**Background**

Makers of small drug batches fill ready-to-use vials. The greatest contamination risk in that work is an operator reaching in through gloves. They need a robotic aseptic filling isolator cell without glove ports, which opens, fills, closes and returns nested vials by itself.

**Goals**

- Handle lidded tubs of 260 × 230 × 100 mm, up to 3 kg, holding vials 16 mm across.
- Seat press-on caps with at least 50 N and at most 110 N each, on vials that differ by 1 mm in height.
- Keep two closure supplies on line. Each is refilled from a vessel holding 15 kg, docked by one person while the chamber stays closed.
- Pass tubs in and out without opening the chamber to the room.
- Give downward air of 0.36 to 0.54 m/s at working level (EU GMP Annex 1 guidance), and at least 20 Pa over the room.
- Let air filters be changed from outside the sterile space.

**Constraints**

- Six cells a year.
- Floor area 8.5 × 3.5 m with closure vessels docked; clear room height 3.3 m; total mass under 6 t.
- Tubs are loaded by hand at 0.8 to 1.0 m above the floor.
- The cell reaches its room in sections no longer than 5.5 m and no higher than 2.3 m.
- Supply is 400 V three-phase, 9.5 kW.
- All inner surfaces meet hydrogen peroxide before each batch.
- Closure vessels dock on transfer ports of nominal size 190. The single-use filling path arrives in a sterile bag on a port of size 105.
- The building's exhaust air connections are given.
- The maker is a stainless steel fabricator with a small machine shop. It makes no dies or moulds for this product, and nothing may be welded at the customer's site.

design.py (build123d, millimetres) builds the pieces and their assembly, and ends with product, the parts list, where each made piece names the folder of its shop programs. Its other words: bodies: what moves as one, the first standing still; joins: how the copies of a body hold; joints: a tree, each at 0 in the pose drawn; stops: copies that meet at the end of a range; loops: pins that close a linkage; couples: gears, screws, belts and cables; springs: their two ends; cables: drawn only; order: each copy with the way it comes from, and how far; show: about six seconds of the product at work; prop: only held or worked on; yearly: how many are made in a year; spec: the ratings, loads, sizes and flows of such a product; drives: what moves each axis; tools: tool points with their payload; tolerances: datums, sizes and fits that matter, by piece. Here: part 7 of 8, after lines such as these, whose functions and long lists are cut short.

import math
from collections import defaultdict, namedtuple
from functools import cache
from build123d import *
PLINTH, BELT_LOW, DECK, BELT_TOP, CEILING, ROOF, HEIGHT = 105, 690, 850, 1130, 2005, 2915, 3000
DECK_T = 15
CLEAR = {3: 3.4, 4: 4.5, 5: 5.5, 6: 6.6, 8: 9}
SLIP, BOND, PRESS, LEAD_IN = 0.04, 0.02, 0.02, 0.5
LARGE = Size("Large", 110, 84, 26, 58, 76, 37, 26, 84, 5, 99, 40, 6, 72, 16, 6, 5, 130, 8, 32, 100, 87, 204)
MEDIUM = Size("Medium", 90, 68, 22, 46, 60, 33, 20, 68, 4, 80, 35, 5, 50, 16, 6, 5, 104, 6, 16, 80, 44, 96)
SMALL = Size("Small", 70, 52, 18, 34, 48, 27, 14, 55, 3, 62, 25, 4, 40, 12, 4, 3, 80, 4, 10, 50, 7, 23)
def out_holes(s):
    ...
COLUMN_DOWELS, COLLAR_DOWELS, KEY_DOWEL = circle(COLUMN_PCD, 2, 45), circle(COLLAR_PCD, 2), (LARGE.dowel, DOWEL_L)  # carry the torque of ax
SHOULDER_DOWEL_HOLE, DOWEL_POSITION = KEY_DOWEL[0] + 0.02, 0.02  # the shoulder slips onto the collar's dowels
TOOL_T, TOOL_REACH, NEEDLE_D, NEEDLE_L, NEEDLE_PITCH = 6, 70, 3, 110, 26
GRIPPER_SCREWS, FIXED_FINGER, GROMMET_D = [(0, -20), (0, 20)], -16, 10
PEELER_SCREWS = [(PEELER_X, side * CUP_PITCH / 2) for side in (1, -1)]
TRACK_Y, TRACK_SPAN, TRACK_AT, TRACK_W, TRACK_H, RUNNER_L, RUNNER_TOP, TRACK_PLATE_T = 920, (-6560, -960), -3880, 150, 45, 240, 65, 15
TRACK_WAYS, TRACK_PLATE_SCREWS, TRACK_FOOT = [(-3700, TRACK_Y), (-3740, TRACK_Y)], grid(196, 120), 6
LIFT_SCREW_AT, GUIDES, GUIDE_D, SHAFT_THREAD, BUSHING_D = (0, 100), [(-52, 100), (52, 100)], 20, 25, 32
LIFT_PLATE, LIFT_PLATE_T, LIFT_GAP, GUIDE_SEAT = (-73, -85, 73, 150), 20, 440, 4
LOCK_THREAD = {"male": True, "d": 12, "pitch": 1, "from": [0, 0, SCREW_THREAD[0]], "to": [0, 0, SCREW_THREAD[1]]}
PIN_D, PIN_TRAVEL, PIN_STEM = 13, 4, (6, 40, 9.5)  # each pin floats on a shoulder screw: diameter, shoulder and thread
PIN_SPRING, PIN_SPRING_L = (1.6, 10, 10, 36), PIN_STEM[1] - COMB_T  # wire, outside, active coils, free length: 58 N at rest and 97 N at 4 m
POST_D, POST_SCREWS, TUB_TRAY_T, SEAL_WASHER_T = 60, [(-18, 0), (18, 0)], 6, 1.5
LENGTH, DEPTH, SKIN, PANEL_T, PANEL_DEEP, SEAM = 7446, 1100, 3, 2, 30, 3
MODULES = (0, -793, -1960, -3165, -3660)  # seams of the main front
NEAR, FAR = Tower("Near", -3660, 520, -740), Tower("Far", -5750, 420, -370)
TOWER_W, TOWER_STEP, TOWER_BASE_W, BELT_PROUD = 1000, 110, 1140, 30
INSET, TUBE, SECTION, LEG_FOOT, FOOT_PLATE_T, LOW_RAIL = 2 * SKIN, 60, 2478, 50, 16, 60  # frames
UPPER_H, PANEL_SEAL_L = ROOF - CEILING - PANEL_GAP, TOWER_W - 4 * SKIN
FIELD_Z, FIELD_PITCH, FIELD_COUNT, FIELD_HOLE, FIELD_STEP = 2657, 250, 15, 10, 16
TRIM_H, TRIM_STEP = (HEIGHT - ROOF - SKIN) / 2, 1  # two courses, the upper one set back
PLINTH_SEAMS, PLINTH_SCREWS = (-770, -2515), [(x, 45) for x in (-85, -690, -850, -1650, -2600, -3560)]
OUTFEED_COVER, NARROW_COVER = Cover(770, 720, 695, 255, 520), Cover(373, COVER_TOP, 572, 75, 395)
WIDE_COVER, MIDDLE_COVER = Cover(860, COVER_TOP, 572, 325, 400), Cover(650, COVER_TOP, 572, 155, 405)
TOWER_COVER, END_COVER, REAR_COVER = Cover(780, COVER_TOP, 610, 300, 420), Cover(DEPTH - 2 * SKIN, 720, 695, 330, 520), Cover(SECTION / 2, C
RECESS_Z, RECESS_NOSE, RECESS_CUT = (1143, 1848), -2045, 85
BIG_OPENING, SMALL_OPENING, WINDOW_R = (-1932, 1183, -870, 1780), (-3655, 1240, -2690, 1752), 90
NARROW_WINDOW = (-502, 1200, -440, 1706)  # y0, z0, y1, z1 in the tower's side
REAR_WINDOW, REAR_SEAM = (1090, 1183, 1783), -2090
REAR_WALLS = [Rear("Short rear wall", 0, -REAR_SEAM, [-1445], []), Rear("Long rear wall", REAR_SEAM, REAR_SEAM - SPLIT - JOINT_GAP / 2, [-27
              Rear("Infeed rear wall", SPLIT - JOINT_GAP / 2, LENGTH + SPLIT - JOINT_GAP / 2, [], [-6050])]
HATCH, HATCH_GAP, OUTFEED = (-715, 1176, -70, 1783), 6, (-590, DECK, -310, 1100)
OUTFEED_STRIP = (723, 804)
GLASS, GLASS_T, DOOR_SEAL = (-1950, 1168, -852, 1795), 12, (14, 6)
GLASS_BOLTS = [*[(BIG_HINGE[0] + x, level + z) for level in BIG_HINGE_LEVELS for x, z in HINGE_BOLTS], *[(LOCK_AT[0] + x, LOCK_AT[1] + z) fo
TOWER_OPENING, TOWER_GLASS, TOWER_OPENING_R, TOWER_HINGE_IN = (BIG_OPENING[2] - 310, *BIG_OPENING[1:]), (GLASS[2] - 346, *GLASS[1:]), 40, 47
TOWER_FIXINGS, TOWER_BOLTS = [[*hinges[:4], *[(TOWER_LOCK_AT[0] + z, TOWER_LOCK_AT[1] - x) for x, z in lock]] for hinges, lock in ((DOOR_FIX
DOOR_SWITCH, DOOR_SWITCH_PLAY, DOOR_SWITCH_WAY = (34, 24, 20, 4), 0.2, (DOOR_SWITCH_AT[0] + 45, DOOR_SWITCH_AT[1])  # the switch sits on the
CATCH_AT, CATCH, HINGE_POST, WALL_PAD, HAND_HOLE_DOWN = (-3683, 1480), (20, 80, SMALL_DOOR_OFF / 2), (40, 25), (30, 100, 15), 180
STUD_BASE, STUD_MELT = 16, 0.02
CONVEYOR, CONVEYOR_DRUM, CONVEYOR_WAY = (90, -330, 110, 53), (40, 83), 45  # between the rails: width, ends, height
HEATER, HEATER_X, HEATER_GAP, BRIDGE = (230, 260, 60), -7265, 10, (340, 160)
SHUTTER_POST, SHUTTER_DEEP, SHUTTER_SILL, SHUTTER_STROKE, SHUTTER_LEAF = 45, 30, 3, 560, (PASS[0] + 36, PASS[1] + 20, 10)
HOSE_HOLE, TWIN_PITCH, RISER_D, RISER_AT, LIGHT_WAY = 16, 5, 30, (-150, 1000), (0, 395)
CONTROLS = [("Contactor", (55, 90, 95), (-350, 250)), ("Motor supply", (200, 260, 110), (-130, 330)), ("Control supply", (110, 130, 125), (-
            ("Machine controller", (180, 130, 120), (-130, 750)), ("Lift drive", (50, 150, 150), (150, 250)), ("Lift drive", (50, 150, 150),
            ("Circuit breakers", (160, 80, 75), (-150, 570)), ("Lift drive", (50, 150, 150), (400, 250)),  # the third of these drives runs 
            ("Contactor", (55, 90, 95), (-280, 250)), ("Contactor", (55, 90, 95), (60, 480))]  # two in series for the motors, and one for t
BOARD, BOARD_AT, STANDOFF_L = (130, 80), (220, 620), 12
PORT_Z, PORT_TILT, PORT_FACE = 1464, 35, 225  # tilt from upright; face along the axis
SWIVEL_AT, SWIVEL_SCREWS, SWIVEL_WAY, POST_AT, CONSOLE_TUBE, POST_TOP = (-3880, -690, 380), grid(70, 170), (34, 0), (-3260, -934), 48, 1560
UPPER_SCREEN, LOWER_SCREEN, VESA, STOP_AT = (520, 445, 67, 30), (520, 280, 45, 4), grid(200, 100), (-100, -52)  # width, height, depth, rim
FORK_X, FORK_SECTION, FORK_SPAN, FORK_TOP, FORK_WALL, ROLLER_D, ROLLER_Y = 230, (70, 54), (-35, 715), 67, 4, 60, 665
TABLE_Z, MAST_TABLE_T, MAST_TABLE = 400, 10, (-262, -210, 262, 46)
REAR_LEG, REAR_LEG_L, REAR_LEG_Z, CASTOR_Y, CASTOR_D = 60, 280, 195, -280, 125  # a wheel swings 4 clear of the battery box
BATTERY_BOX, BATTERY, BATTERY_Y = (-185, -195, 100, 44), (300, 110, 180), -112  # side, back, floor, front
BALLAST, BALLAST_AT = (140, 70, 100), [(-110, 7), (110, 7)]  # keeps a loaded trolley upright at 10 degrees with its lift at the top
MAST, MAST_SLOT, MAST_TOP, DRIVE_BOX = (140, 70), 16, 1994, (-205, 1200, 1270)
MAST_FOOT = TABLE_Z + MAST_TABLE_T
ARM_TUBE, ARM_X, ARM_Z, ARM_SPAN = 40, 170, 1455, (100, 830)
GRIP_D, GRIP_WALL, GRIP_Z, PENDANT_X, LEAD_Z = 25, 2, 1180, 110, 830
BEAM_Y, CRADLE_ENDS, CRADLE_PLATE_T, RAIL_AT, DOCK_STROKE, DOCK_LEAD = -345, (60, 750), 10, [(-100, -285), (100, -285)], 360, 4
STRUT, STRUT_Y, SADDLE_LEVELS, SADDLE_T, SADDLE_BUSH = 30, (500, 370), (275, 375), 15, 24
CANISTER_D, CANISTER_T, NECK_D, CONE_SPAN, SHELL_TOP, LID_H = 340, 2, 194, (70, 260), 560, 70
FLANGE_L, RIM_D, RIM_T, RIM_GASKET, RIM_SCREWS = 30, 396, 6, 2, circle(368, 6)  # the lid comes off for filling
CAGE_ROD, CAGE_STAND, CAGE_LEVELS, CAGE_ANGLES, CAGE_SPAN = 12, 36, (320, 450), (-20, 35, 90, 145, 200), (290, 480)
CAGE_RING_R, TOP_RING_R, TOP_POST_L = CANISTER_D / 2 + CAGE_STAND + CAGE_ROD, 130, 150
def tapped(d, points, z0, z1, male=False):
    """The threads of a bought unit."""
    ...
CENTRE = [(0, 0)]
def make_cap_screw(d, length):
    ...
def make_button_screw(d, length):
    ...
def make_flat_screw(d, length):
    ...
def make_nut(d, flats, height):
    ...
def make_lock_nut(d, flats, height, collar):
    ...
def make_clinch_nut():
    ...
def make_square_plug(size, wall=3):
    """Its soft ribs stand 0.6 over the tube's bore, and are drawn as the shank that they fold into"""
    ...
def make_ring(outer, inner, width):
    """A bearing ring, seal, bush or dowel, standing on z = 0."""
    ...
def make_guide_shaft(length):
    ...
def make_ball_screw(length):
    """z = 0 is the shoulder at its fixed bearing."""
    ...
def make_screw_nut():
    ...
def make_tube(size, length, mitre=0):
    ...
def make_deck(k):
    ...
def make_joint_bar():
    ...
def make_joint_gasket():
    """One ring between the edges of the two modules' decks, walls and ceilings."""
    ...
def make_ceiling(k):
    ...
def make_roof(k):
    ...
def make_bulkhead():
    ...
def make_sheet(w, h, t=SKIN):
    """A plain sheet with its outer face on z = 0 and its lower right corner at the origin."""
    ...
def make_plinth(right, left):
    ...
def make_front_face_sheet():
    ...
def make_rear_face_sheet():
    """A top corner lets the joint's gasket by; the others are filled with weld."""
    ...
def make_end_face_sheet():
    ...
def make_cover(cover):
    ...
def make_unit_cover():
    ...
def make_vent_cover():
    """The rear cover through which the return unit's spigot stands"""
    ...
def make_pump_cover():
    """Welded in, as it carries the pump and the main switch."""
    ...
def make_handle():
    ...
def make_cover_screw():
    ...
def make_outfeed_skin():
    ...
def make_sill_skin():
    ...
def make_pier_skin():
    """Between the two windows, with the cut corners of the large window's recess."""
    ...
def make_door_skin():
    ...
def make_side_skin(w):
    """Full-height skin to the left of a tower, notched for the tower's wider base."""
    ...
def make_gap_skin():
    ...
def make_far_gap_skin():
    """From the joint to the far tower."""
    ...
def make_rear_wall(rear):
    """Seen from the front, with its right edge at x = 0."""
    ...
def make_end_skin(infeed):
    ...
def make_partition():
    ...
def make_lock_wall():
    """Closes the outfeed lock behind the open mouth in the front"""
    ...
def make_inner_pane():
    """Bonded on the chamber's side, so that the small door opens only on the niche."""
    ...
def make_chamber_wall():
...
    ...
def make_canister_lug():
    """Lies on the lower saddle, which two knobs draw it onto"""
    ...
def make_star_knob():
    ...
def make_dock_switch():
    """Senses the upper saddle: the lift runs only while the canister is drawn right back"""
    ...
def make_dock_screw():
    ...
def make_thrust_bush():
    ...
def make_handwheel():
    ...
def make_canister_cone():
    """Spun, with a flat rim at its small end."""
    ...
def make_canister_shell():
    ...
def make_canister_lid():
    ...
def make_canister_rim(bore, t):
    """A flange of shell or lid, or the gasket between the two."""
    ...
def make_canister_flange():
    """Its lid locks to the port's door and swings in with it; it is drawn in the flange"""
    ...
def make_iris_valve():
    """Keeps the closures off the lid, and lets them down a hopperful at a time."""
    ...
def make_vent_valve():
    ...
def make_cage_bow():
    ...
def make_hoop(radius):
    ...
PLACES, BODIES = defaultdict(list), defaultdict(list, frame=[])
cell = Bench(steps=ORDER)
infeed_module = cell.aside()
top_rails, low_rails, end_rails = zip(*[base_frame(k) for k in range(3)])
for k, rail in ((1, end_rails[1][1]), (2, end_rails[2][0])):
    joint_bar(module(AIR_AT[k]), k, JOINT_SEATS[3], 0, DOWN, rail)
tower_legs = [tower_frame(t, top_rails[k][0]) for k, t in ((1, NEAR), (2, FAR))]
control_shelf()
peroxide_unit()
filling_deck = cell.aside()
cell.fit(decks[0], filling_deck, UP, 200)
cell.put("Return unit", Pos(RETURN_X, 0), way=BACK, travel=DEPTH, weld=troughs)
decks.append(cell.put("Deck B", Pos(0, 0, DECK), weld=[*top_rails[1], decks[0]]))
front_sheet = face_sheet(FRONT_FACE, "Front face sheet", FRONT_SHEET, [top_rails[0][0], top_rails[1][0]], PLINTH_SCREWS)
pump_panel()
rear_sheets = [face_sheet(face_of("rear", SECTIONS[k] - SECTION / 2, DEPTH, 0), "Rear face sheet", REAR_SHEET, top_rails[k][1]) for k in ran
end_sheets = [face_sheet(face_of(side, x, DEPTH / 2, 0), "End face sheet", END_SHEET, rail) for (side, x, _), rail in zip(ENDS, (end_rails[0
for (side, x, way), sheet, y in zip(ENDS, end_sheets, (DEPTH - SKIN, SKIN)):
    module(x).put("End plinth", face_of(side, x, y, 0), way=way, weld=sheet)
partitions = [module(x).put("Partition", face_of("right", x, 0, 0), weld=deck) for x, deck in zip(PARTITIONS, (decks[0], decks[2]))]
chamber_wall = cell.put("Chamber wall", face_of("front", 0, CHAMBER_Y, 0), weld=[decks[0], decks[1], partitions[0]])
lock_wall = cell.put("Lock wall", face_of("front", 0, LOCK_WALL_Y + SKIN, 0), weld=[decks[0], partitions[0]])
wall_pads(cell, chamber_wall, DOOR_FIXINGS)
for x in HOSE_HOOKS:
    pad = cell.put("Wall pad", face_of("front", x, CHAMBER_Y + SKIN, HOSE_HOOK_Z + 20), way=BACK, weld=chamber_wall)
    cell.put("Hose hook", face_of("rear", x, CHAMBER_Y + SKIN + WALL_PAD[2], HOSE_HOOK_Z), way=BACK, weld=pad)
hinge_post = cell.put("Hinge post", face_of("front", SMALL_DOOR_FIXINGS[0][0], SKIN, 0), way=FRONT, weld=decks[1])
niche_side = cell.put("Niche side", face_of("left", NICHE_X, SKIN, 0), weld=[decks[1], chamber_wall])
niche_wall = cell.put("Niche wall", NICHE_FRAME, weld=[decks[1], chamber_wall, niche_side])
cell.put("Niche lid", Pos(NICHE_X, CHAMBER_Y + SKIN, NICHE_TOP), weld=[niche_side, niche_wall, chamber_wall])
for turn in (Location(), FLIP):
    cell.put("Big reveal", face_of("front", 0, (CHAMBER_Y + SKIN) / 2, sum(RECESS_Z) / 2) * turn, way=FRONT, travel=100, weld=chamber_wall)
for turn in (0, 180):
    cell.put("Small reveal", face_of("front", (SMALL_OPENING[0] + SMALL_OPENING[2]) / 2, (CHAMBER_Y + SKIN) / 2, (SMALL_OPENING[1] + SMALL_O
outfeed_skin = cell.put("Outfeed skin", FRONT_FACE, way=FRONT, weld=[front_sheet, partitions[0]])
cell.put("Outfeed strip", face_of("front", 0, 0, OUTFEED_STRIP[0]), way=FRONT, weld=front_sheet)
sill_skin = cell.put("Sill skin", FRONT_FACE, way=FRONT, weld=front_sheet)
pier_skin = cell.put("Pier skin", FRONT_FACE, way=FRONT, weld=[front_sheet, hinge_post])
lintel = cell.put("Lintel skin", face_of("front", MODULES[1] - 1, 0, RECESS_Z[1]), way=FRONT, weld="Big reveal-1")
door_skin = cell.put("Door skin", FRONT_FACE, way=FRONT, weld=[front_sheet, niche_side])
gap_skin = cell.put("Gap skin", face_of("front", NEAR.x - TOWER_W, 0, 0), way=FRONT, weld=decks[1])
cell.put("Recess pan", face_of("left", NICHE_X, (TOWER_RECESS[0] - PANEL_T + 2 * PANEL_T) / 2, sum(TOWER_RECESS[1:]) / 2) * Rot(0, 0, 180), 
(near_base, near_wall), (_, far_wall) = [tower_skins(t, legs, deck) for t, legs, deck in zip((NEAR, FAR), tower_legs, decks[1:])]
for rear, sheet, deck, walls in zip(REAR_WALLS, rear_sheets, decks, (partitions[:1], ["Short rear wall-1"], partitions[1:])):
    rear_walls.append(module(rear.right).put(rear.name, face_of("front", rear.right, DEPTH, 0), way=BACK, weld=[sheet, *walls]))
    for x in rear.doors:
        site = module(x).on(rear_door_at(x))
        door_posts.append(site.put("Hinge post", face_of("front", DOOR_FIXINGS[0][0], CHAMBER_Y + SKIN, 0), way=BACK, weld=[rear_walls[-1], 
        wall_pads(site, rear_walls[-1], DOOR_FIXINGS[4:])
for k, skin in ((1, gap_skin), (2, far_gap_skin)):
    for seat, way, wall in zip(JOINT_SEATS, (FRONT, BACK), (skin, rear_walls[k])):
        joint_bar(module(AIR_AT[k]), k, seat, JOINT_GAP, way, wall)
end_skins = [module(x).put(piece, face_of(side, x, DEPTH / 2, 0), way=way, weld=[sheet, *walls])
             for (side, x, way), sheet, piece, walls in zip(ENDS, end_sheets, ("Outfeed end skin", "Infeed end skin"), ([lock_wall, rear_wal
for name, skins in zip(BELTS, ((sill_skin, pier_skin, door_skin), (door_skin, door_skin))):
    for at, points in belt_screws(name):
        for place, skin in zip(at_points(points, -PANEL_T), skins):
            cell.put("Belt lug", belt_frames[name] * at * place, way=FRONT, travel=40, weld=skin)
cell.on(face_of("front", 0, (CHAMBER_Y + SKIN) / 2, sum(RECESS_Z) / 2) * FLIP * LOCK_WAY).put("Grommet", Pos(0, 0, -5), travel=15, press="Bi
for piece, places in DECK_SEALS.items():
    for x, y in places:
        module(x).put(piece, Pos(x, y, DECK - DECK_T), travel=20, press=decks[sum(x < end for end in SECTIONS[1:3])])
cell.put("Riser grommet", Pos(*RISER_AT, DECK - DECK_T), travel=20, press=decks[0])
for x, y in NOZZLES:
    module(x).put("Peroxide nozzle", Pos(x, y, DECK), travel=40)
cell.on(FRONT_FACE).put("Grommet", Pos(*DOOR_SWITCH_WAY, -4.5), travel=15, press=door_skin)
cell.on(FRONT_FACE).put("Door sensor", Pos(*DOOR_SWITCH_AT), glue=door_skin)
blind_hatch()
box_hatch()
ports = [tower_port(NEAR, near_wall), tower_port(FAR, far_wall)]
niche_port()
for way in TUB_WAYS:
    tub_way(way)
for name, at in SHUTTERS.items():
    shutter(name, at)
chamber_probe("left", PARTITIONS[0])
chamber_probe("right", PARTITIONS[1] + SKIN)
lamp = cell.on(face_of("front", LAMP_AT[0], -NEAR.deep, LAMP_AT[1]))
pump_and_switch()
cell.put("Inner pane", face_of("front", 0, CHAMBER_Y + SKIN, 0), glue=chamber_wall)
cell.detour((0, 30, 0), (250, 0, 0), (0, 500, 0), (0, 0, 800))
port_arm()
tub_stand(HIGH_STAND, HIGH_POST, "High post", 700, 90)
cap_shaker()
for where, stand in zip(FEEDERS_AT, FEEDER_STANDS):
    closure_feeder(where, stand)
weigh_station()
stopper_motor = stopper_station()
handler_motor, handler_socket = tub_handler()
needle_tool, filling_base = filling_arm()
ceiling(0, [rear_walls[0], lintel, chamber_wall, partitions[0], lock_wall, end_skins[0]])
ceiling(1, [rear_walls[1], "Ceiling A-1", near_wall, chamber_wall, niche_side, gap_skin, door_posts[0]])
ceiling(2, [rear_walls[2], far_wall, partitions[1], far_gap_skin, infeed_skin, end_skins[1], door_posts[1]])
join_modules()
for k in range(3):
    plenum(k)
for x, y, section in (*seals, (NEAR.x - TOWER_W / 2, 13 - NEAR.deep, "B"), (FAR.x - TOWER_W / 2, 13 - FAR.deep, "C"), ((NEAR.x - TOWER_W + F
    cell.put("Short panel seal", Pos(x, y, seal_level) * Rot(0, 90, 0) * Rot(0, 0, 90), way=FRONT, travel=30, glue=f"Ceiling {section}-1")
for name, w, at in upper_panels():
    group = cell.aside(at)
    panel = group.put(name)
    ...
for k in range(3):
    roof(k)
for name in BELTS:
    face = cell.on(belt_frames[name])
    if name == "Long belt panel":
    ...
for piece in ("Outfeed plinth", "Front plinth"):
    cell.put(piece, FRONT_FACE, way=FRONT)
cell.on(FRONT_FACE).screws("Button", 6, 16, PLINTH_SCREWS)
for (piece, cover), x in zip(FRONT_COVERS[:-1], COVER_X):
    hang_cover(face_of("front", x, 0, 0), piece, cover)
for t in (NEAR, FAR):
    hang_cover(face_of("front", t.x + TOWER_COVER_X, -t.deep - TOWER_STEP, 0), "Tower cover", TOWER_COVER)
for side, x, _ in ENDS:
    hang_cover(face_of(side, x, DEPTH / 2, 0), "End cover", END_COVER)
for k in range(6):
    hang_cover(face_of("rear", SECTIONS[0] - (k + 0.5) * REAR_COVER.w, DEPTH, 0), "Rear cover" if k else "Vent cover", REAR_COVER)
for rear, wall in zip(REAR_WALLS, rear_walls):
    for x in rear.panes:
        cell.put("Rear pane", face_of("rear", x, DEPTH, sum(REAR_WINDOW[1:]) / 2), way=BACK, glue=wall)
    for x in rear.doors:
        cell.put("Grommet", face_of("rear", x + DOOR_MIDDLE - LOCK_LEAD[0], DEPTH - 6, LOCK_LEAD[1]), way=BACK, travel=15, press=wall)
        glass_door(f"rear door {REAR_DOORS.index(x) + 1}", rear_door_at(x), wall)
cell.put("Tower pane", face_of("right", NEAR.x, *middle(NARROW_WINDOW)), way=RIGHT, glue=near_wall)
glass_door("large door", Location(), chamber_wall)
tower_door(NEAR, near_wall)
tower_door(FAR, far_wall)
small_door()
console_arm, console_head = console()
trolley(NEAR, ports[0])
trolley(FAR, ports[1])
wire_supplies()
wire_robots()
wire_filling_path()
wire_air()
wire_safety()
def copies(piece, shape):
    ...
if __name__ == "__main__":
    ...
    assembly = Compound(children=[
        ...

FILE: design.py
        PLACES["Deck A"][0] * make_deck(0),  # Deck A-1
        PLACES["Ceiling A"][0] * make_ceiling(0),  # Ceiling A-1
        PLACES["Roof A"][0] * make_roof(0),  # Roof A-1
        PLACES["Deck B"][0] * make_deck(1),  # Deck B-1
        PLACES["Ceiling B"][0] * make_ceiling(1),  # Ceiling B-1
        PLACES["Roof B"][0] * make_roof(1),  # Roof B-1
        PLACES["Deck C"][0] * make_deck(2),  # Deck C-1
        PLACES["Ceiling C"][0] * make_ceiling(2),  # Ceiling C-1
        PLACES["Roof C"][0] * make_roof(2),  # Roof C-1
        *copies("Near tower rail", make_tube(TUBE, NEAR.deep + TOWER_STEP - TUBE)),  # Near tower rail
        PLACES["Near tower wall"][0] * make_tower_wall(NEAR),  # Near tower wall-1
        PLACES["Near tower base"][0] * make_tower_base(NEAR),  # Near tower base-1
        PLACES["Near tower plinth"][0] * make_tower_plinth(NEAR),  # Near tower plinth-1
        PLACES["Near tower belt"][0] * make_tower_belt(NEAR),  # Near tower belt-1
        PLACES["Near tower ledge"][0] * make_tower_ledge(NEAR),  # Near tower ledge-1
        *copies("Near tower trim", make_tower_trim(NEAR)),  # Near tower trim
        *copies("Far tower rail", make_tube(TUBE, FAR.deep + TOWER_STEP - TUBE)),  # Far tower rail
        PLACES["Far tower wall"][0] * make_tower_wall(FAR),  # Far tower wall-1
        PLACES["Far tower base"][0] * make_tower_base(FAR),  # Far tower base-1
        PLACES["Far tower plinth"][0] * make_tower_plinth(FAR),  # Far tower plinth-1
        PLACES["Far tower belt"][0] * make_tower_belt(FAR),  # Far tower belt-1
        PLACES["Far tower ledge"][0] * make_tower_ledge(FAR),  # Far tower ledge-1
        *copies("Far tower trim", make_tower_trim(FAR)),  # Far tower trim
        *copies("Bulkhead", make_bulkhead()),  # Bulkhead
        *copies("Joint bar", make_joint_bar()),  # Joint bar
        PLACES["Joint gasket"][0] * make_joint_gasket(),  # Joint gasket-1
        PLACES["Front face sheet"][0] * make_front_face_sheet(),  # Front face sheet-1
        *copies("Rear face sheet", make_rear_face_sheet()),  # Rear face sheet
        *copies("End face sheet", make_end_face_sheet()),  # End face sheet
        PLACES["Front plinth"][0] * make_plinth(PLINTH_SEAMS[0], NEAR.x),  # Front plinth-1
        PLACES["Outfeed plinth"][0] * make_plinth(0, PLINTH_SEAMS[0]),  # Outfeed plinth-1
        *copies("End plinth", make_sheet(DEPTH - 2 * SKIN, PLINTH - 2)),  # End plinth
        PLACES["Outfeed strip"][0] * make_sheet(-MODULES[1], OUTFEED_STRIP[1] - OUTFEED_STRIP[0]),  # Outfeed strip-1
        PLACES["Lintel skin"][0] * make_sheet(MODULES[1] - MODULES[2] - 1, CEILING - RECESS_Z[1]),  # Lintel skin-1
        *copies("Long trim", make_sheet(SECTION, TRIM_H)),  # Long trim
        *copies("End trim", make_sheet(DEPTH, TRIM_H)),  # End trim
        PLACES["Niche side"][0] * make_niche_side(),  # Niche side-1
        PLACES["Niche lid"][0] * make_niche_lid(),  # Niche lid-1
        PLACES["Outfeed skin"][0] * make_outfeed_skin(),  # Outfeed skin-1
        PLACES["Sill skin"][0] * make_sill_skin(),  # Sill skin-1
        PLACES["Door skin"][0] * make_door_skin(),  # Door skin-1
        *copies("Big reveal", make_big_reveal()),  # Big reveal
        *copies("Small reveal", make_small_reveal()),  # Small reveal

        PLACES["Recess pan"][0] * make_recess_pan(),  # Recess pan-1
        PLACES["Unit cover"][0] * make_unit_cover(),  # Unit cover-1
        PLACES["Pump cover"][0] * make_pump_cover(),  # Pump cover-1
        *copies("Filter hood", make_filter_hood()),  # Filter hood
        PLACES["Pier skin"][0] * make_pier_skin(),  # Pier skin-1
        *copies("Hood clamp", make_hood_clamp()),  # Hood clamp
        PLACES["Gap skin"][0] * make_gap_skin(),  # Gap skin-1
        PLACES["Far gap skin"][0] * make_far_gap_skin(),  # Far gap skin-1
        PLACES["Infeed skin"][0] * make_side_skin(FAR.x - TOWER_W + LENGTH),  # Infeed skin-1
        PLACES["Short rear wall"][0] * make_rear_wall(REAR_WALLS[0]),  # Short rear wall-1
        PLACES["Long rear wall"][0] * make_rear_wall(REAR_WALLS[1]),  # Long rear wall-1
        PLACES["Infeed rear wall"][0] * make_rear_wall(REAR_WALLS[2]),  # Infeed rear wall-1
        PLACES["Outfeed end skin"][0] * make_end_skin(False),  # Outfeed end skin-1
        PLACES["Infeed end skin"][0] * make_end_skin(True),  # Infeed end skin-1
        *copies("Partition", make_partition()),  # Partition
        PLACES["Lock wall"][0] * make_lock_wall(),  # Lock wall-1
        PLACES["Chamber wall"][0] * make_chamber_wall(),  # Chamber wall-1
        PLACES["Niche wall"][0] * make_niche_wall(),  # Niche wall-1
        *copies("Hose hook", make_hose_hook()),  # Hose hook
        PLACES["Outfeed upper panel"][0] * make_upper_panel("Outfeed upper panel"),  # Outfeed upper panel-1
        PLACES["Window upper panel"][0] * make_upper_panel("Window upper panel"),  # Window upper panel-1
        PLACES["Door upper panel"][0] * make_upper_panel("Door upper panel"),  # Door upper panel-1
        PLACES["Short upper panel"][0] * make_upper_panel("Short upper panel"),  # Short upper panel-1
        PLACES["Gap upper panel"][0] * make_upper_panel("Gap upper panel"),  # Gap upper panel-1
        PLACES["Infeed upper panel"][0] * make_upper_panel("Infeed upper panel"),  # Infeed upper panel-1
        *copies("Rear upper panel", make_upper_panel("Rear upper panel")),  # Rear upper panel
        *copies("End upper panel", make_upper_panel("End upper panel")),  # End upper panel
        *copies("Tower upper panel", make_upper_panel("Tower upper panel")),  # Tower upper panel
        *copies("Near tower side panel", make_upper_panel("Near tower side panel")),  # Near tower side panel
        *copies("Far tower side panel", make_upper_panel("Far tower side panel")),  # Far tower side panel
        *copies("Clinch nut M6", make_clinch_nut()),  # Clinch nut M6
        *copies("Grille", make_grille()),  # Grille
        *copies("Panel lug", make_panel_lug()),  # Panel lug
        PLACES["Long belt panel"][0] * make_long_belt_panel(),  # Long belt panel-1
        PLACES["Long belt strip"][0] * make_long_belt_strip(),  # Long belt strip-1
        PLACES["Short belt panel"][0] * make_short_belt_panel(),  # Short belt panel-1
        *copies("Belt lug", make_belt_lug()),  # Belt lug
        PLACES["Outfeed cover"][0] * make_cover(OUTFEED_COVER),  # Outfeed cover-1
        PLACES["Narrow cover"][0] * make_cover(NARROW_COVER),  # Narrow cover-1
        PLACES["Wide cover"][0] * make_cover(WIDE_COVER),  # Wide cover-1
        PLACES["Middle cover"][0] * make_cover(MIDDLE_COVER),  # Middle cover-1
        *copies("Tower cover", make_cover(TOWER_COVER)),  # Tower cover
        *copies("End cover", make_cover(END_COVER)),  # End cover
        *copies("Rear cover", make_cover(REAR_COVER)),  # Rear cover
        PLACES["Vent cover"][0] * make_vent_cover(),  # Vent cover-1
        *copies("Handle", make_handle()),  # Handle
        *copies("Cover screw", make_cover_screw()),  # Cover screw
        *copies("Short panel seal", make_seal_strip(PANEL_SEAL_L)),  # Short panel seal
        *copies("Inlet filter mat", make_slab(FIELD_PITCH - 4, FIELD_PITCH - 4, 10)),  # Inlet filter mat
        *copies("Exhaust duct", make_exhaust_duct()),  # Exhaust duct
        *copies("Exhaust unit", make_exhaust_unit()),  # Exhaust unit
        *copies("Lock vent", make_lock_vent()),  # Lock vent
        *copies("Return trough", make_return_trough()),  # Return trough
        PLACES["Return unit"][0] * make_return_unit(),  # Return unit-1
        *copies("Ceiling filter", make_ceiling_filter()),  # Ceiling filter
        *copies("Knife edge", make_knife_edge()),  # Knife edge
        *copies("Diffuser", make_diffuser()),  # Diffuser
        *copies("Fan", make_fan()),  # Fan
        *copies("Filter fan", make_filter_fan()),  # Filter fan
        *copies("Hood stud", make_hood_stud()),  # Hood stud
        *copies("Door glass", make_door_glass(GLASS, GLASS_BOLTS)),  # Door glass
        *copies("Tower door glass", make_door_glass(TOWER_GLASS, TOWER_BOLTS)),  # Tower door glass
        PLACES["Small door pane"][0] * make_pane(SMALL_OPENING, WINDOW_R),  # Small door pane-1
        PLACES["Inner pane"][0] * make_inner_pane(),  # Inner pane-1
        *copies("Rear pane", make_pane((0, REAR_WINDOW[1], REAR_WINDOW[0], REAR_WINDOW[2]), WINDOW_R)),  # Rear pane
        PLACES["Tower pane"][0] * make_pane(NARROW_WINDOW, 10, 10),  # Tower pane-1
        *copies("Door seal", make_door_seal(BIG_OPENING, WINDOW_R)),  # Door seal
        *copies("Tower door seal", make_door_seal(TOWER_OPENING, TOWER_OPENING_R)),  # Tower door seal
        PLACES["Small door seal"][0] * make_small_door_seal(),  # Small door seal-1
        *copies("Door hinge base", make_hinge_base()),  # Door hinge base
        *copies("Door hinge leaf", make_hinge_leaf()),  # Door hinge leaf
        *copies("Door lock", make_door_lock()),  # Door lock
        *copies("Door lock plate", make_lock_plate()),  # Door lock plate
        *copies("Stay bracket", make_stay_bracket()),  # Stay bracket
        *copies("Stay tube", make_stay_tube()),  # Stay tube
        *copies("Stay rod", make_stay_rod()),  # Stay rod
        *copies("Stay plate", make_stay_plate()),  # Stay plate
        *copies("Pin hinge base", make_pin_hinge_base()),  # Pin hinge base
        *copies("Pin hinge leaf", make_pin_hinge_leaf()),  # Pin hinge leaf
        *copies("Door catch", make_slab(*CATCH, 2)),  # Door catch
        *copies("Wall pad", make_wall_pad()),  # Wall pad
        *copies("Hinge post", make_hinge_post()),  # Hinge post
        PLACES["Swivel plate"][0] * make_swivel_plate(),  # Swivel plate-1
        PLACES["Small door"][0] * make_small_door(),  # Small door-1
        PLACES["Hatch frame"][0] * make_hatch_frame(25, SKIN, CLEAR[6]),  # Hatch frame-1
        PLACES["Hatch gasket"][0] * make_hatch_frame(-0.5, SKIN - PANEL_T, STUD_BASE + 1),  # Hatch gasket-1
        PLACES["Hatch"][0] * make_slab(HATCH_W - 2 * HATCH_GAP, HATCH_H - 2 * HATCH_GAP, PANEL_T, 3),  # Hatch-1
        *copies("Weld stud", make_weld_stud()),  # Weld stud
        *copies("Nut M5", make_nut(5, 8, 4.7)),  # Nut M5
        PLACES["Box hatch"][0] * make_box_hatch(),  # Box hatch-1
        *copies("Box hinge", make_box_hinge()),  # Box hinge
        *copies("Infeed rail", make_tub_rail()),  # Infeed rail
        *copies("Infeed wear strip", make_wear_strip()),  # Infeed wear strip
        *copies("Conveyor", make_conveyor()),  # Conveyor
        *copies("Conveyor drum", make_ring(CONVEYOR_DRUM[0], 0, CONVEYOR[0] - 8)),  # Conveyor drum
        *copies("Tube plug 40", make_square_plug(40)),  # Tube plug 40
        *copies("Tube plug 60", make_square_plug(60)),  # Tube plug 60
        *copies("Shutter frame", make_shutter_frame()),  # Shutter frame
        *copies("Shutter leaf", make_slab(*SHUTTER_LEAF)),  # Shutter leaf
        *copies("Peroxide nozzle", make_nozzle()),  # Peroxide nozzle
        *copies("Riser grommet", make_ring(RISER_D, RISER_D - 6, DECK_T)),  # Riser grommet
        PLACES["End bar"][0] * make_end_bar(),  # End bar-1
        *copies("Chamber probe", make_wall_unit(160, 70, 40)),  # Chamber probe
        PLACES["Lid heater"][0] * make_wall_unit(*HEATER),  # Lid heater-1
        PLACES["Heater bridge"][0] * make_heater_bridge(),  # Heater bridge-1
        *copies("Tub keeper", make_tub_keeper()),  # Tub keeper
        *copies("Tub guide", make_tub_guide()),  # Tub guide
        PLACES["Waste port"][0] * make_waste_port(),  # Waste port-1
        PLACES["Signal lamp"][0] * make_signal_lamp(),  # Signal lamp-1
        PLACES["Pump pocket"][0] * make_pump_pocket(),  # Pump pocket-1
        PLACES["Hose duct"][0] * make_hose_duct(),  # Hose duct-1
        PLACES["Pump"][0] * make_pump(),  # Pump-1
        PLACES["Pump rotor"][0] * make_pump_rotor(),  # Pump rotor-1
        PLACES["Main switch"][0] * make_main_switch(),  # Main switch-1
        PLACES["Main switch knob"][0] * make_switch_knob(),  # Main switch knob-1
        PLACES["Unit front"][0] * make_unit_front(),  # Unit front-1
        PLACES["Unit shelf"][0] * make_unit_shelf(),  # Unit shelf-1
        PLACES["Control shelf"][0] * make_control_shelf(),  # Control shelf-1
        PLACES["Control hood"][0] * make_control_hood(),  # Control hood-1
        PLACES["Peroxide unit"][0] * make_peroxide_unit(),  # Peroxide unit-1
        *copies("Contactor", make_control_unit(CONTROLS[0][1])),  # Contactor
        PLACES["Motor supply"][0] * make_control_unit(CONTROLS[1][1]),  # Motor supply-1
        PLACES["Control supply"][0] * make_control_unit(CONTROLS[2][1]),  # Control supply-1
        PLACES["Safety controller"][0] * make_control_unit(CONTROLS[3][1]),  # Safety controller-1
        PLACES["Machine controller"][0] * make_control_unit(CONTROLS[4][1]),  # Machine controller-1
        *copies("Lift drive", make_control_unit(CONTROLS[5][1])),  # Lift drive
        PLACES["Fuse block"][0] * make_control_unit(CONTROLS[7][1]),  # Fuse block-1
        PLACES["Circuit breakers"][0] * make_control_unit(CONTROLS[8][1]),  # Circuit breakers-1
        PLACES["Earth lug"][0] * make_ring(12, 5.3, 1),  # Earth lug-1
        *copies("Door sensor", make_slab(*DOOR_SWITCH)),  # Door sensor
        *copies("Standoff", make_ring(4.2, 3, STANDOFF_L)),  # Standoff
        PLACES["Bus board"][0] * make_bus_board(),  # Bus board-1
        *copies("Port plate", make_port_plate()),  # Port plate
        *copies("Port stub", make_port_stub()),  # Port stub
        *copies("Port", make_port()),  # Port
        *copies("Port door", make_port_door()),  # Port door
        *copies("Port lever", make_port_lever()),  # Port lever
        PLACES["Small port"][0] * make_small_port(),  # Small port-1
        PLACES["Small port door"][0] * make_small_port_door(),  # Small port door-1
        PLACES["Beta flange"][0] * make_beta_flange(),  # Beta flange-1
        PLACES["Beta bag"][0] * make_beta_bag(),  # Beta bag-1
        PLACES["Swivel base"][0] * make_swivel_base(),  # Swivel base-1
        PLACES["Swivel hub"][0] * make_swivel_hub(),  # Swivel hub-1
        PLACES["Console tube"][0] * make_console_tube(),  # Console tube-1
        PLACES["Screen bracket"][0] * make_screen_bracket(),  # Screen bracket-1
        PLACES["Upper screen"][0] * make_screen_case(UPPER_SCREEN),  # Upper screen-1
        PLACES["Upper screen glass"][0] * make_screen_glass(UPPER_SCREEN),  # Upper screen glass-1
        PLACES["Lower screen"][0] * make_screen_case(LOWER_SCREEN),  # Lower screen-1
        PLACES["Lower screen glass"][0] * make_screen_glass(LOWER_SCREEN),  # Lower screen glass-1
        *copies("Stop button", make_stop_button()),  # Stop button
        *copies("Stop button nut", make_nut(22, 27, 6)),  # Stop button nut
        *copies("Trolley fork", make_trolley_fork()),  # Trolley fork
        *copies("Mast table", make_mast_table()),  # Mast table
        *copies("Battery box", make_battery_box()),  # Battery box
        *copies("Battery lid", make_battery_lid()),  # Battery lid
        *copies("Mast", make_mast()),  # Mast
        *copies("Mast cap", make_mast_cap()),  # Mast cap
        *copies("Drive box", make_drive_box()),  # Drive box
        *copies("Drive box side", make_drive_box_side()),  # Drive box side
        *copies("Slide shelf", make_slide_shelf()),  # Slide shelf
        *copies("Tongue", make_tongue()),  # Tongue
        *copies("Grip", make_grip()),  # Grip
        *copies("Cradle plate", make_cradle_plate()),  # Cradle plate
        *copies("Saddle", make_saddle()),  # Saddle
        *copies("Cage bow", make_cage_bow()),  # Cage bow
        *copies("Trolley upright", make_tube(TUBE, TABLE_Z - FORK_TOP)),  # Trolley upright
        *copies("Trolley rear leg", make_tube(REAR_LEG, REAR_LEG_L)),  # Trolley rear leg
        *copies("Arm yoke", make_tube(ARM_TUBE, 2 * ARM_X + ARM_TUBE)),  # Arm yoke
        *copies("Cross arm", make_tube(ARM_TUBE, ARM_SPAN[1] - ARM_SPAN[0])),  # Cross arm
        *copies("Cradle beam", make_tube(ARM_TUBE, CRADLE_ENDS[1] - CRADLE_ENDS[0])),  # Cradle beam
        *copies("Short strut", make_tube(STRUT, strut_length(STRUT_Y[0]), 90 - PORT_TILT)),  # Short strut
        *copies("Long strut", make_tube(STRUT, strut_length(STRUT_Y[1]), 90 - PORT_TILT)),  # Long strut
        *copies("Ballast", make_slab(*BALLAST)),  # Ballast
        *copies("Mast strip", make_sheet((MAST[0] - MAST_SLOT) / 2, MAST_TOP - MAST_FOOT)),  # Mast strip
        *copies("Slide pad", make_slide_pad()),  # Slide pad
        *copies("Canister cone", make_canister_cone()),  # Canister cone
        *copies("Canister lid", make_canister_lid()),  # Canister lid
        *copies("Canister shell", make_canister_shell()),  # Canister shell
        *copies("Canister lug", make_canister_lug()),  # Canister lug
        *copies("Canister rim", make_canister_rim(CANISTER_D + 0.4, RIM_T)),  # Canister rim
        *copies("Canister gasket", make_canister_rim(CANISTER_D - 2 * CANISTER_T, RIM_GASKET)),  # Canister gasket
        *copies("Cage ring", make_hoop(CAGE_RING_R)),  # Cage ring
        *copies("Top ring", make_hoop(TOP_RING_R)),  # Top ring
        *copies("Cage post", make_ring(CAGE_ROD, 0, TOP_POST_L)),  # Cage post
        *copies("Canister flange", make_canister_flange()),  # Canister flange
        *copies("Iris valve", make_iris_valve()),  # Iris valve
        *copies("Vent valve", make_vent_valve()),  # Vent valve
        *copies("Saddle bush", make_ring(SADDLE_BUSH + 2 * PRESS, GUIDE_D + 0.05, SADDLE_T)),  # Saddle bush
        *copies("Thrust bush", make_thrust_bush()),  # Thrust bush
        *copies("Cradle rail", make_guide_shaft(CRADLE_ENDS[1] - CRADLE_ENDS[0])),  # Cradle rail
        *copies("Dock screw", make_dock_screw()),  # Dock screw
        *copies("Dock nut", make_screw_nut()),  # Dock nut
        *copies("Handwheel", make_handwheel()),  # Handwheel
        *copies("Star knob", make_star_knob()),  # Star knob
        *copies("Dock switch", make_dock_switch()),  # Dock switch
        *copies("Mast screw", make_ball_screw(MAST_TOP - 4.5 - TABLE_Z)),  # Mast screw
        *copies("Castor", make_castor_fork()),  # Castor
        *copies("Castor wheel", make_castor_wheel()),  # Castor wheel
        *copies("Lock nut M8", make_lock_nut(8, 13, 6.8, 9.2)),  # Lock nut M8

        *copies("Fork roller", make_fork_roller()),  # Fork roller
        *copies("Battery", make_control_unit(BATTERY)),  # Battery
        *copies("Buffer", make_buffer()),  # Buffer
        *copies("Grip plug", make_tube_plug(GRIP_D, GRIP_WALL)),  # Grip plug
        PLACES["Console grommet"][0] * make_tube_plug(CONSOLE_TUBE, 3, 24),  # Console grommet-1
        *copies("Pendant", make_pendant()),  # Pendant
        *copies("Button screw M3x16", make_button_screw(3, 16)),  # Button screw M3x16
        *copies("Button screw M3x8", make_button_screw(3, 8)),  # Button screw M3x8
        *copies("Button screw M5x12", make_button_screw(5, 12)),  # Button screw M5x12
        *copies("Button screw M5x20", make_button_screw(5, 20)),  # Button screw M5x20
        *copies("Button screw M6x16", make_button_screw(6, 16)),  # Button screw M6x16
        *copies("Button screw M6x30", make_button_screw(6, 30)),  # Button screw M6x30
        *copies("Button screw M8x80", make_button_screw(8, 80)),  # Button screw M8x80
        *copies("Cap screw M3x25", make_cap_screw(3, 25)),  # Cap screw M3x25
        *copies("Cap screw M4x12", make_cap_screw(4, 12)),  # Cap screw M4x12
        *copies("Cap screw M4x35", make_cap_screw(4, 35)),  # Cap screw M4x35
        *copies("Cap screw M5x16", make_cap_screw(5, 16)),  # Cap screw M5x16
        *copies("Cap screw M5x30", make_cap_screw(5, 30)),  # Cap screw M5x30
        *copies("Cap screw M5x40", make_cap_screw(5, 40)),  # Cap screw M5x40
        *copies("Cap screw M5x50", make_cap_screw(5, 50)),  # Cap screw M5x50
        *copies("Cap screw M5x75", make_cap_screw(5, 75)),  # Cap screw M5x75
        *copies("Cap screw M6x16", make_cap_screw(6, 16)),  # Cap screw M6x16
        *copies("Cap screw M8x30", make_cap_screw(8, 30)),  # Cap screw M8x30
        *copies("Cap screw M8x50", make_cap_screw(8, 50)),  # Cap screw M8x50
        *copies("Flat screw M6x65", make_flat_screw(6, 65)),  # Flat screw M6x65
    ])


def collar_dowel_limits(z, at=Location()):
    """The two holes of the dowels between collar and shoulder, which are reamed in one set-up."""
    return {"features": [{"at": [round(v, 3) for v in (at * Pos(x, y, z)).position], "size": "H7", "position": DOWEL_POSITION} for x, y in COLLAR_DOWELS]}


AL, ALS, SS304, SS316, PALE, STEEL = "aluminium 6061-T6", "aluminium 5052-H32", "stainless steel 304", "stainless steel 316", "#c6ccd4 paint", "stainless steel"

product = {
    "name": "Gloveless robotic filling isolator",
    "yearly": 6,
    "pieces": {
        "Large reducer ring": {"bought": "hollow strain wave reducer size 25, 100:1, with crossed-roller output bearing", "finish": "blackened steel", "grams": 620, "material": "steel"},
        "Large reducer output": {"bought": "hollow strain wave reducer size 25, 100:1, with crossed-roller output bearing", "finish": "steel", "grams": 660, "material": "steel", "threads": tapped(LARGE.out_m, out_holes(LARGE), 0, -13)},
        "Large wave generator": {"bought": "hollow strain wave reducer size 25, 100:1, with crossed-roller output bearing", "finish": "steel", "grams": 160, "material": "steel"},
        "Large stator": {"bought": "frameless servo motor 76 x 26, 48 V 650 W, 1.3 N m", "finish": "copper", "grams": 480, "material": "steel"},
        "Large rotor": {"bought": "frameless servo motor 76 x 26, 48 V 650 W, 1.3 N m", "finish": "steel", "grams": 140, "material": "steel"},
        "Large lip seal": {"bought": "shaft seal 84 x 110 x 5, FKM with a PTFE lip", "finish": "dark grey rubber", "grams": 18, "material": "rubber FKM"},
        "Large cover ring": {"bought": "ORING 82x2"},
        "Dowel 5x10": {"bought": "ISO2338 5x10"},
        "Large motor housing": {"folder": "large_motor_housing", "material": AL, "finish": "aluminium"},
        "Large motor shield": {"folder": "large_motor_shield", "material": AL, "finish": "aluminium"},
        "Large rotor shaft": {"folder": "large_rotor_shaft", "material": "stainless steel 303", "finish": "steel"},
        "Large cable guard": {"folder": "large_cable_guard", "material": AL, "finish": "aluminium"},
        "Large cover": {"folder": "large_cover", "material": AL, "finish": PALE},
        "Medium reducer ring": {"bought": "hollow strain wave reducer size 20, 80:1, with crossed-roller output bearing", "finish": "blackened steel", "grams": 370, "material": "steel"},
        "Medium reducer output": {"bought": "hollow strain wave reducer size 20, 80:1, with crossed-roller output bearing", "finish": "steel", "grams": 380, "material": "steel", "threads": tapped(MEDIUM.out_m, out_holes(MEDIUM), 0, -13)},
        "Medium wave generator": {"bought": "hollow strain wave reducer size 20, 80:1, with crossed-roller output bearing", "finish": "steel", "grams": 90, "material": "steel"},
        "Medium stator": {"bought": "frameless servo motor 60 x 20, 48 V 480 W, 0.8 N m", "finish": "copper", "grams": 250, "material": "steel"},
        "Medium rotor": {"bought": "frameless servo motor 60 x 20, 48 V 480 W, 0.8 N m", "finish": "steel", "grams": 80, "material": "steel"},
        "Medium lip seal": {"bought": "shaft seal 68 x 90 x 5, FKM with a PTFE lip", "finish": "dark grey rubber", "grams": 15, "material": "rubber FKM"},
        "Medium cover ring": {"bought": "ORING 66x2"},
        "Medium motor housing": {"folder": "medium_motor_housing", "material": AL, "finish": "aluminium"},
        "Medium motor shield": {"folder": "medium_motor_shield", "material": AL, "finish": "aluminium"},
        "Medium rotor shaft": {"folder": "medium_rotor_shaft", "material": "stainless steel 303", "finish": "steel"},
        "Medium cable guard": {"folder": "medium_cable_guard", "material": AL, "finish": "aluminium"},
        "Medium cover": {"folder": "medium_cover", "material": AL, "finish": PALE},
        "Small reducer ring": {"bought": "hollow strain wave reducer size 14 with crossed-roller output bearing: 80:1 for axes 4 and 5, else 50:1", "finish": "blackened steel", "grams": 190, "material": "steel"},
        "Small reducer output": {"bought": "hollow strain wave reducer size 14 with crossed-roller output bearing: 80:1 for axes 4 and 5, else 50:1", "finish": "steel", "grams": 190, "material": "steel", "threads": tapped(SMALL.out_m, out_holes(SMALL), 0, -13)},
        "Small wave generator": {"bought": "hollow strain wave reducer size 14 with crossed-roller output bearing: 80:1 for axes 4 and 5, else 50:1", "finish": "steel", "grams": 40, "material": "steel"},
        "Small stator": {"bought": "frameless servo motor 48 x 14, 48 V 150 W, 0.25 N m", "finish": "copper", "grams": 110, "material": "steel"},
        "Small rotor": {"bought": "frameless servo motor 48 x 14, 48 V 150 W, 0.25 N m", "finish": "steel", "grams": 30, "material": "steel"},
        "Small lip seal": {"bought": "shaft seal 52 x 70 x 5, FKM with a PTFE lip", "finish": "dark grey rubber", "grams": 12, "material": "rubber FKM"},
        "Small cover ring": {"bought": "ORING 53x2"},
        "Dowel 3x10": {"bought": "ISO2338 3x10"},
        "Small motor housing": {"folder": "small_motor_housing", "material": AL, "finish": "aluminium"},
        "Small motor shield": {"folder": "small_motor_shield", "material": AL, "finish": "aluminium"},
        "Small rotor shaft": {"folder": "small_rotor_shaft", "material": "stainless steel 303", "finish": "steel"},
        "Small cable guard": {"folder": "small_cable_guard", "material": AL, "finish": "aluminium"},
        "Small cover": {"folder": "small_cover", "material": AL, "finish": PALE},
        "Rotor bearing inner ring": {"bought": "BEARING 6803"},
        "Rotor bearing outer ring": {"bought": "BEARING 6803"},
        "Wave spring": {"bought": "wave spring washer 21 x 26 for a bearing, 1.6 high when free, 30 N at 0.7", "finish": "steel", "grams": 1, "material": "spring steel"},
        "Brake": {"bought": "spring-applied holding brake 24 V 5 W: 1.3 N m, or with the 0.3 N m springs for the small cartridges", "finish": "blackened steel", "grams": 110, "material": "steel"},
        "Brake disc": {"bought": "spring-applied holding brake 24 V 5 W: 1.3 N m, or with the 0.3 N m springs for the small cartridges", "finish": "steel", "grams": 25, "material": "steel"},
        "Encoder ring": {"bought": "absolute magnetic encoder ring, 19 bit, multi-turn", "finish": "black plastic", "grams": 10, "material": "steel"},
        "Servo drive": {"bought": "ring servo drive 48 V 15 A, 35 A peak, with encoder head, brake output and safe torque off", "finish": "green plastic", "grams": 30, "material": "FR4"},
        "Pedestal": {"folder": "pedestal", "material": AL, "finish": PALE},
        "Pedestal cap": {"folder": "pedestal_cap", "material": AL, "finish": PALE},
        "Column bearing inner ring": {"bought": "thin-section ball bearing 6812, 60 x 78 x 10, sealed", "finish": "steel", "grams": 40, "material": "steel"},
        "Column bearing outer ring": {"bought": "thin-section ball bearing 6812, 60 x 78 x 10, sealed", "finish": "steel", "grams": 65, "material": "steel"},
        "Arm column": {"folder": "arm_column", "material": AL, "finish": "aluminium"},
        "Short arm column": {"folder": "short_arm_column", "material": AL, "finish": "aluminium"},
        "Track plate": {"folder": "track_plate", "material": SS316, "finish": STEEL},
        "Track": {"bought": "sealed linear motor axis, 5600 stroke, 48 V 200 N, with spring-applied rail brake 600 N, end buffers, absolute encoder and inner cable chain", "finish": STEEL, "grams": 125000, "material": SS316},
        "Track runner": {"bought": "sealed linear motor axis, 5600 stroke, 48 V 200 N, with spring-applied rail brake 600 N, end buffers, absolute encoder and inner cable chain", "finish": STEEL, "grams": 5200, "material": SS316, "threads": tapped(8, TRACK_PLATE_SCREWS, RUNNER_TOP, RUNNER_TOP - 18)},
        "Gripper": {"bought": "sealed servo gripper 24 V, 32 stroke, with camera", "finish": "white plastic", "grams": 380, "material": "aluminium", "threads": tapped(5, GRIPPER_SCREWS, TOOL_T, TOOL_T + 12)},
        "Gripper finger": {"bought": "sealed servo gripper 24 V, 32 stroke, with camera", "finish": STEEL, "grams": 40, "material": SS316},
        "Grommet": {"bought": "membrane grommet 10, tight until a 3 to 4 mm cable pierces it", "finish": "grey rubber", "grams": 1, "material": "silicone"},
        "Column collar": {"folder": "column_collar", "material": AL, "finish": PALE},
        "Shoulder": {"folder": "shoulder", "material": AL, "finish": PALE},
        "Upper arm": {"folder": "upper_arm", "material": AL, "finish": PALE},
        "Upper arm lid": {"folder": "upper_arm_lid", "material": ALS, "finish": PALE},
        "Elbow": {"folder": "elbow", "material": AL, "finish": PALE},
        "Forearm hub": {"folder": "forearm_hub", "material": AL, "finish": PALE},
        "Forearm": {"folder": "forearm", "material": AL, "finish": PALE},
        "Forearm lid": {"folder": "forearm_lid", "material": AL, "finish": PALE},
        "Wrist": {"folder": "wrist", "material": AL, "finish": PALE},
        "Wrist side cap": {"folder": "wrist_side_cap", "material": AL, "finish": PALE},
        "Wrist rear cap": {"folder": "wrist_rear_cap", "material": AL, "finish": PALE},
        "Tool flange": {"folder": "tool_flange", "material": SS316, "finish": STEEL},
        "Tool bar": {"folder": "tool_bar", "material": SS316, "finish": STEEL},
        "Tool pilot": {"folder": "tool_pilot", "material": SS316, "finish": STEEL},
        "Carrier magnet": {"bought": "pot magnet 12 x 6 in a welded stainless case, 30 N", "finish": STEEL, "grams": 7, "material": SS316},
        "Lid peeler": {"bought": "electric vacuum gripper 24 V 15 W, with pump, vacuum switch, H14 outlet filter and two silicone bellows cups 30", "finish": "white plastic", "grams": 550, "material": "aluminium", "threads": tapped(5, PEELER_SCREWS, TOOL_T, TOOL_T + 12)},
        "Filling needle": {"bought": "single-use needle carrier of magnetic 430 steel, with two 316 filling needles 3 x 110, sterile", "finish": STEEL, "grams": 150, "material": "stainless steel 430"},
        "Column seal": {"bought": "shaft seal 60 x 72 x 8, FKM with a PTFE lip", "finish": "dark grey rubber", "grams": 12, "material": "rubber FKM"},
        "Pedestal ring": {"bought": "ORING 134x3"},
        "Sleeve": {"folder": "sleeve", "material": SS316, "finish": STEEL},
        "Sleeve cap": {"folder": "sleeve_cap", "material": SS316, "finish": STEEL},
        "Lift top plate": {"folder": "lift_top_plate", "material": AL, "finish": "aluminium"},
        "Lift bottom plate": {"folder": "lift_bottom_plate", "material": AL, "finish": "aluminium"},
        "Handler carriage": {"folder": "handler_carriage", "material": AL, "finish": "aluminium"},
        "Stopper carriage": {"folder": "stopper_carriage", "material": AL, "finish": "aluminium"},
        "Column foot": {"folder": "column_foot", "material": AL, "finish": "aluminium"},
        "Lift column": {"folder": "lift_column", "material": SS316, "finish": STEEL},
        "Stopper column": {"folder": "stopper_column", "material": SS316, "finish": STEEL},
        "Lantern": {"folder": "lantern", "material": AL, "finish": "aluminium"},
        "Head collar": {"folder": "head_collar", "material": AL, "finish": PALE},
        "Head base": {"folder": "head_base", "material": AL, "finish": PALE},
        "Handler head": {"folder": "handler_head", "material": AL, "finish": PALE},
        "Head lid": {"folder": "head_lid", "material": AL, "finish": PALE},
        "Handler forearm": {"folder": "handler_forearm", "material": AL, "finish": PALE},
        "Handler lid": {"folder": "handler_lid", "material": ALS, "finish": PALE},
        "Fork": {"folder": "fork", "material": SS316, "finish": STEEL},
        "Port fork": {"folder": "port_fork", "material": SS316, "finish": STEEL},
        "Station table": {"folder": "station_table", "material": SS316, "finish": STEEL},
        "Comb": {"folder": "comb", "material": SS316, "finish": STEEL},
        "Stopper pin": {"folder": "stopper_pin", "material": SS316, "finish": STEEL, "threads": tapped(5, CENTRE, -PIN_SPRING_L, -PIN_SPRING_L - 12)},
        "Pin spring": {"folder": "pin_spring", "material": SS304, "finish": STEEL},
        "Shoulder screw": {"bought": "shoulder screw ISO 7379, 6 x 40, M5, A4, surface-hardened against galling", "finish": STEEL, "grams": 13, "material": SS316, "threads": tapped(5, CENTRE, -PIN_STEM[1], -PIN_STEM[1] - PIN_STEM[2], male=True)},
        "Anvil": {"folder": "anvil", "material": AL, "finish": "aluminium"},
        "High post": {"folder": "high_post", "material": SS316, "finish": STEEL},
        "Low post": {"folder": "low_post", "material": SS316, "finish": STEEL},
        "Shaker base": {"bought": "three-axis vibrating flex feeder 220 x 190, 24 V 60 W, with voice coils, holding magnet for its tray and bus input", "finish": STEEL, "grams": 5500, "material": SS316, "threads": tapped(6, POST_SCREWS, 0, 16)},
        "Shaker platform": {"bought": "three-axis vibrating flex feeder 220 x 190, 24 V 60 W, with voice coils, holding magnet for its tray and bus input", "finish": STEEL, "grams": 1200, "material": "aluminium"},
        "Tub tray": {"folder": "tub_tray", "material": SS316, "finish": STEEL},
        "Tub": {"bought": "tub 260 x 230 with a nest of vials", "finish": "#b9c8d2 plastic", "grams": 600, "material": "PS", "prop": True},
        "Closure tub": {"bought": "flex feeder tray for 13 and 20 mm caps, in a tub's outline 260 x 230, drawn from magnetic steel", "finish": STEEL, "grams": 900, "material": "stainless steel 430", "prop": True},
        "Weigh cell": {"bought": "two-lane weigh cell 50 g with overload stops, 24 V 5 W", "finish": STEEL, "grams": 3000, "material": SS316, "threads": tapped(6, POST_SCREWS, 0, 16)},
        "Lift guide": {"bought": "hardened guide shaft 20 x 448, ends tapped M8", "finish": "steel", "grams": 1090, "material": "steel", "threads": tapped(8, CENTRE, 0, SHAFT_THREAD) + tapped(8, CENTRE, LIFT_GAP + 2 * GUIDE_SEAT, LIFT_GAP + 2 * GUIDE_SEAT - SHAFT_THREAD)},
        "Ball bushing": {"bought": "linear ball bushing 20 x 32 x 60", "finish": "steel", "grams": 140, "material": "steel"},
        "Column bush": {"bought": "plain bush 110 x 122 x 50", "finish": "white plastic", "grams": 200, "material": "PTFE"},
        "Scraper ring": {"bought": "rod scraper seal 110 x 122 x 8", "finish": "dark grey rubber", "grams": 25, "material": "rubber FKM"},
        "Sleeve ring": {"bought": "ORING 144x3"},
        "Lift screw": {"bought": "ball screw 16 x 5 with flanged nut, ends machined: 460 long for the columns, 1600 for the masts", "finish": "steel", "grams": 750, "material": "steel", "threads": [LOCK_THREAD]},
        "Screw lock nut": {"bought": "bearing lock nut M12 x 1 with locking screw", "finish": "blackened steel", "grams": 14, "material": "steel", "threads": [{"male": False, "d": 12, "pitch": 1, "from": [0, 0, 0], "to": [0, 0, 8]}]},
        "Lift screw nut": {"bought": "ball screw 16 x 5 with flanged nut, ends machined: 460 long for the columns, 1600 for the masts", "finish": "steel", "grams": 230, "material": "steel"},
        "Screw bearing inner ring": {"bought": "BEARING 6001"},
        "Screw bearing outer ring": {"bought": "BEARING 6001"},
        "Thrust bearing inner ring": {"bought": "double-row axial angular-contact ball bearing ZKLN 1242-2RS, 12 x 42 x 25", "finish": "steel", "grams": 70, "material": "steel"},
        "Thrust bearing outer ring": {"bought": "double-row axial angular-contact ball bearing ZKLN 1242-2RS, 12 x 42 x 25", "finish": "steel", "grams": 130, "material": "steel"},
        "Coupling": {"bought": "bellows clamp coupling 10 / 14", "finish": "aluminium", "grams": 55, "material": "aluminium"},
        "Lift motor": {"bought": "servo motor 60 flange, 48 V 400 W, 1.27 N m, with brake and absolute encoder", "finish": "black paint", "grams": 1500, "material": "steel"},
        "Lift motor shaft": {"bought": "servo motor 60 flange, 48 V 400 W, 1.27 N m, with brake and absolute encoder", "finish": "steel", "grams": 100, "material": "steel"},
        "Stop collar": {"bought": "clamp collar 20 x 40 x 15", "finish": "blackened steel", "grams": 105, "material": "steel"},
        "Cable seal": {"bought": "compression seal 16 for a 10 mm cable", "finish": "grey rubber", "grams": 3, "material": "silicone"},
        "Small cable seal": {"bought": "compression seal 16 for a 4 to 5 mm cable", "finish": "grey rubber", "grams": 3, "material": "silicone"},
        "Seal washer": {"bought": "bonded seal washer M6", "finish": STEEL, "grams": 1, "material": SS316},
        "Closure feeder": {"bought": "vibratory trough feeder 760 with 15 litre hopper, gate, level sensor and counting light barrier, 24 V 30 W", "finish": STEEL, "grams": 20000, "material": SS316, "threads": tapped(6, POST_SCREWS, 0, 16)},
        "Leg": {"folder": "leg", "material": SS304, "finish": STEEL},
        "Long rail": {"folder": "long_rail", "material": SS304, "finish": STEEL},
        "Cross rail": {"folder": "cross_rail", "material": SS304, "finish": STEEL},
        "Foot plate": {"folder": "foot_plate", "material": SS304, "finish": STEEL},
        "Levelling foot": {"bought": "hygienic levelling foot M16 with lock nut", "finish": STEEL, "grams": 400, "material": SS304, "threads": tapped(16, CENTRE, LEG_FOOT - FOOT_PLATE_T, 85, male=True)},
        "Deck A": {"folder": "deck_a", "material": SS316, "finish": STEEL},
        "Ceiling A": {"folder": "ceiling_a", "material": SS316, "finish": STEEL},
        "Roof A": {"folder": "roof_a", "material": SS304, "finish": STEEL},
        "Deck B": {"folder": "deck_b", "material": SS316, "finish": STEEL},
        "Ceiling B": {"folder": "ceiling_b", "material": SS316, "finish": STEEL},
        "Roof B": {"folder": "roof_b", "material": SS304, "finish": STEEL},
        "Deck C": {"folder": "deck_c", "material": SS316, "finish": STEEL},
        "Ceiling C": {"folder": "ceiling_c", "material": SS316, "finish": STEEL},
        "Roof C": {"folder": "roof_c", "material": SS304, "finish": STEEL},
        "Near tower rail": {"folder": "near_tower_rail", "material": SS304, "finish": STEEL},
        "Near tower wall": {"folder": "near_tower_wall", "material": SS316, "finish": STEEL},
        "Near tower base": {"folder": "near_tower_base", "material": SS304, "finish": STEEL},
        "Near tower plinth": {"folder": "near_tower_plinth", "material": SS304, "finish": STEEL},
        "Near tower belt": {"folder": "near_tower_belt", "material": SS304, "finish": STEEL},
        "Near tower ledge": {"folder": "near_tower_ledge", "material": SS304, "finish": STEEL},
        "Near tower trim": {"folder": "near_tower_trim", "material": SS304, "finish": STEEL},
        "Far tower rail": {"folder": "far_tower_rail", "material": SS304, "finish": STEEL},
        "Far tower wall": {"folder": "far_tower_wall", "material": SS316, "finish": STEEL},
        "Far tower base": {"folder": "far_tower_base", "material": SS304, "finish": STEEL},
        "Far tower plinth": {"folder": "far_tower_plinth", "material": SS304, "finish": STEEL},
        "Far tower belt": {"folder": "far_tower_belt", "material": SS304, "finish": STEEL},
        "Far tower ledge": {"folder": "far_tower_ledge", "material": SS304, "finish": STEEL},
        "Far tower trim": {"folder": "far_tower_trim", "material": SS304, "finish": STEEL},
        "Bulkhead": {"folder": "bulkhead", "material": SS304, "finish": STEEL},
        "Joint bar": {"folder": "joint_bar", "material": SS304, "finish": STEEL},
        "Joint gasket": {"folder": "joint_gasket", "material": "silicone", "finish": "grey rubber"},
        "Front face sheet": {"folder": "front_face_sheet", "material": SS304, "finish": STEEL},
        "Rear face sheet": {"folder": "rear_face_sheet", "material": SS304, "finish": STEEL},
        "End face sheet": {"folder": "end_face_sheet", "material": SS304, "finish": STEEL},
        "Front plinth": {"folder": "front_plinth", "material": SS304, "finish": STEEL},
        "Outfeed plinth": {"folder": "outfeed_plinth", "material": SS304, "finish": STEEL},
        "End plinth": {"folder": "end_plinth", "material": SS304, "finish": STEEL},
        "Outfeed strip": {"folder": "outfeed_strip", "material": SS304, "finish": STEEL},
        "Lintel skin": {"folder": "lintel_skin", "material": SS304, "finish": STEEL},
        "Long trim": {"folder": "long_trim", "material": SS304, "finish": STEEL},
        "End trim": {"folder": "end_trim", "material": SS304, "finish": STEEL},
        "Niche side": {"folder": "niche_side", "material": SS316, "finish": STEEL},
        "Niche lid": {"folder": "niche_lid", "material": SS316, "finish": STEEL},
        "Outfeed skin": {"folder": "outfeed_skin", "material": SS304, "finish": STEEL},
        "Sill skin": {"folder": "sill_skin", "material": SS304, "finish": STEEL},
        "Door skin": {"folder": "door_skin", "material": SS304, "finish": STEEL},
        "Big reveal": {"folder": "big_reveal", "material": SS304, "finish": STEEL},
        "Small reveal": {"folder": "small_reveal", "material": SS304, "finish": STEEL},
        "Recess pan": {"folder": "recess_pan", "material": SS304, "finish": STEEL},
        "Unit cover": {"folder": "unit_cover", "material": SS304, "finish": STEEL},
        "Pump cover": {"folder": "pump_cover", "material": SS304, "finish": STEEL},
        "Filter hood": {"folder": "filter_hood", "material": SS304, "finish": STEEL},
        "Pier skin": {"folder": "pier_skin", "material": SS304, "finish": STEEL},
        "Hood clamp": {"folder": "hood_clamp", "material": SS304, "finish": STEEL},
        "Gap skin": {"folder": "gap_skin", "material": SS316, "finish": STEEL},
        "Far gap skin": {"folder": "far_gap_skin", "material": SS316, "finish": STEEL},
        "Infeed skin": {"folder": "infeed_skin", "material": SS316, "finish": STEEL},
        "Short rear wall": {"folder": "short_rear_wall", "material": SS316, "finish": STEEL},
        "Long rear wall": {"folder": "long_rear_wall", "material": SS316, "finish": STEEL},
        "Infeed rear wall": {"folder": "infeed_rear_wall", "material": SS316, "finish": STEEL},
        "Outfeed end skin": {"folder": "outfeed_end_skin", "material": SS304, "finish": STEEL},
        "Infeed end skin": {"folder": "infeed_end_skin", "material": SS304, "finish": STEEL},
        "Partition": {"folder": "partition", "material": SS316, "finish": STEEL},
        "Lock wall": {"folder": "lock_wall", "material": SS316, "finish": STEEL},
        "Chamber wall": {"folder": "chamber_wall", "material": SS316, "finish": STEEL},
        "Niche wall": {"folder": "niche_wall", "material": SS316, "finish": STEEL},
        "Hose hook": {"folder": "hose_hook", "material": SS316, "finish": STEEL},
        "Outfeed upper panel": {"folder": "outfeed_upper_panel", "material": SS304, "finish": STEEL},
        "Window upper panel": {"folder": "window_upper_panel", "material": SS304, "finish": STEEL},
        "Door upper panel": {"folder": "door_upper_panel", "material": SS304, "finish": STEEL},
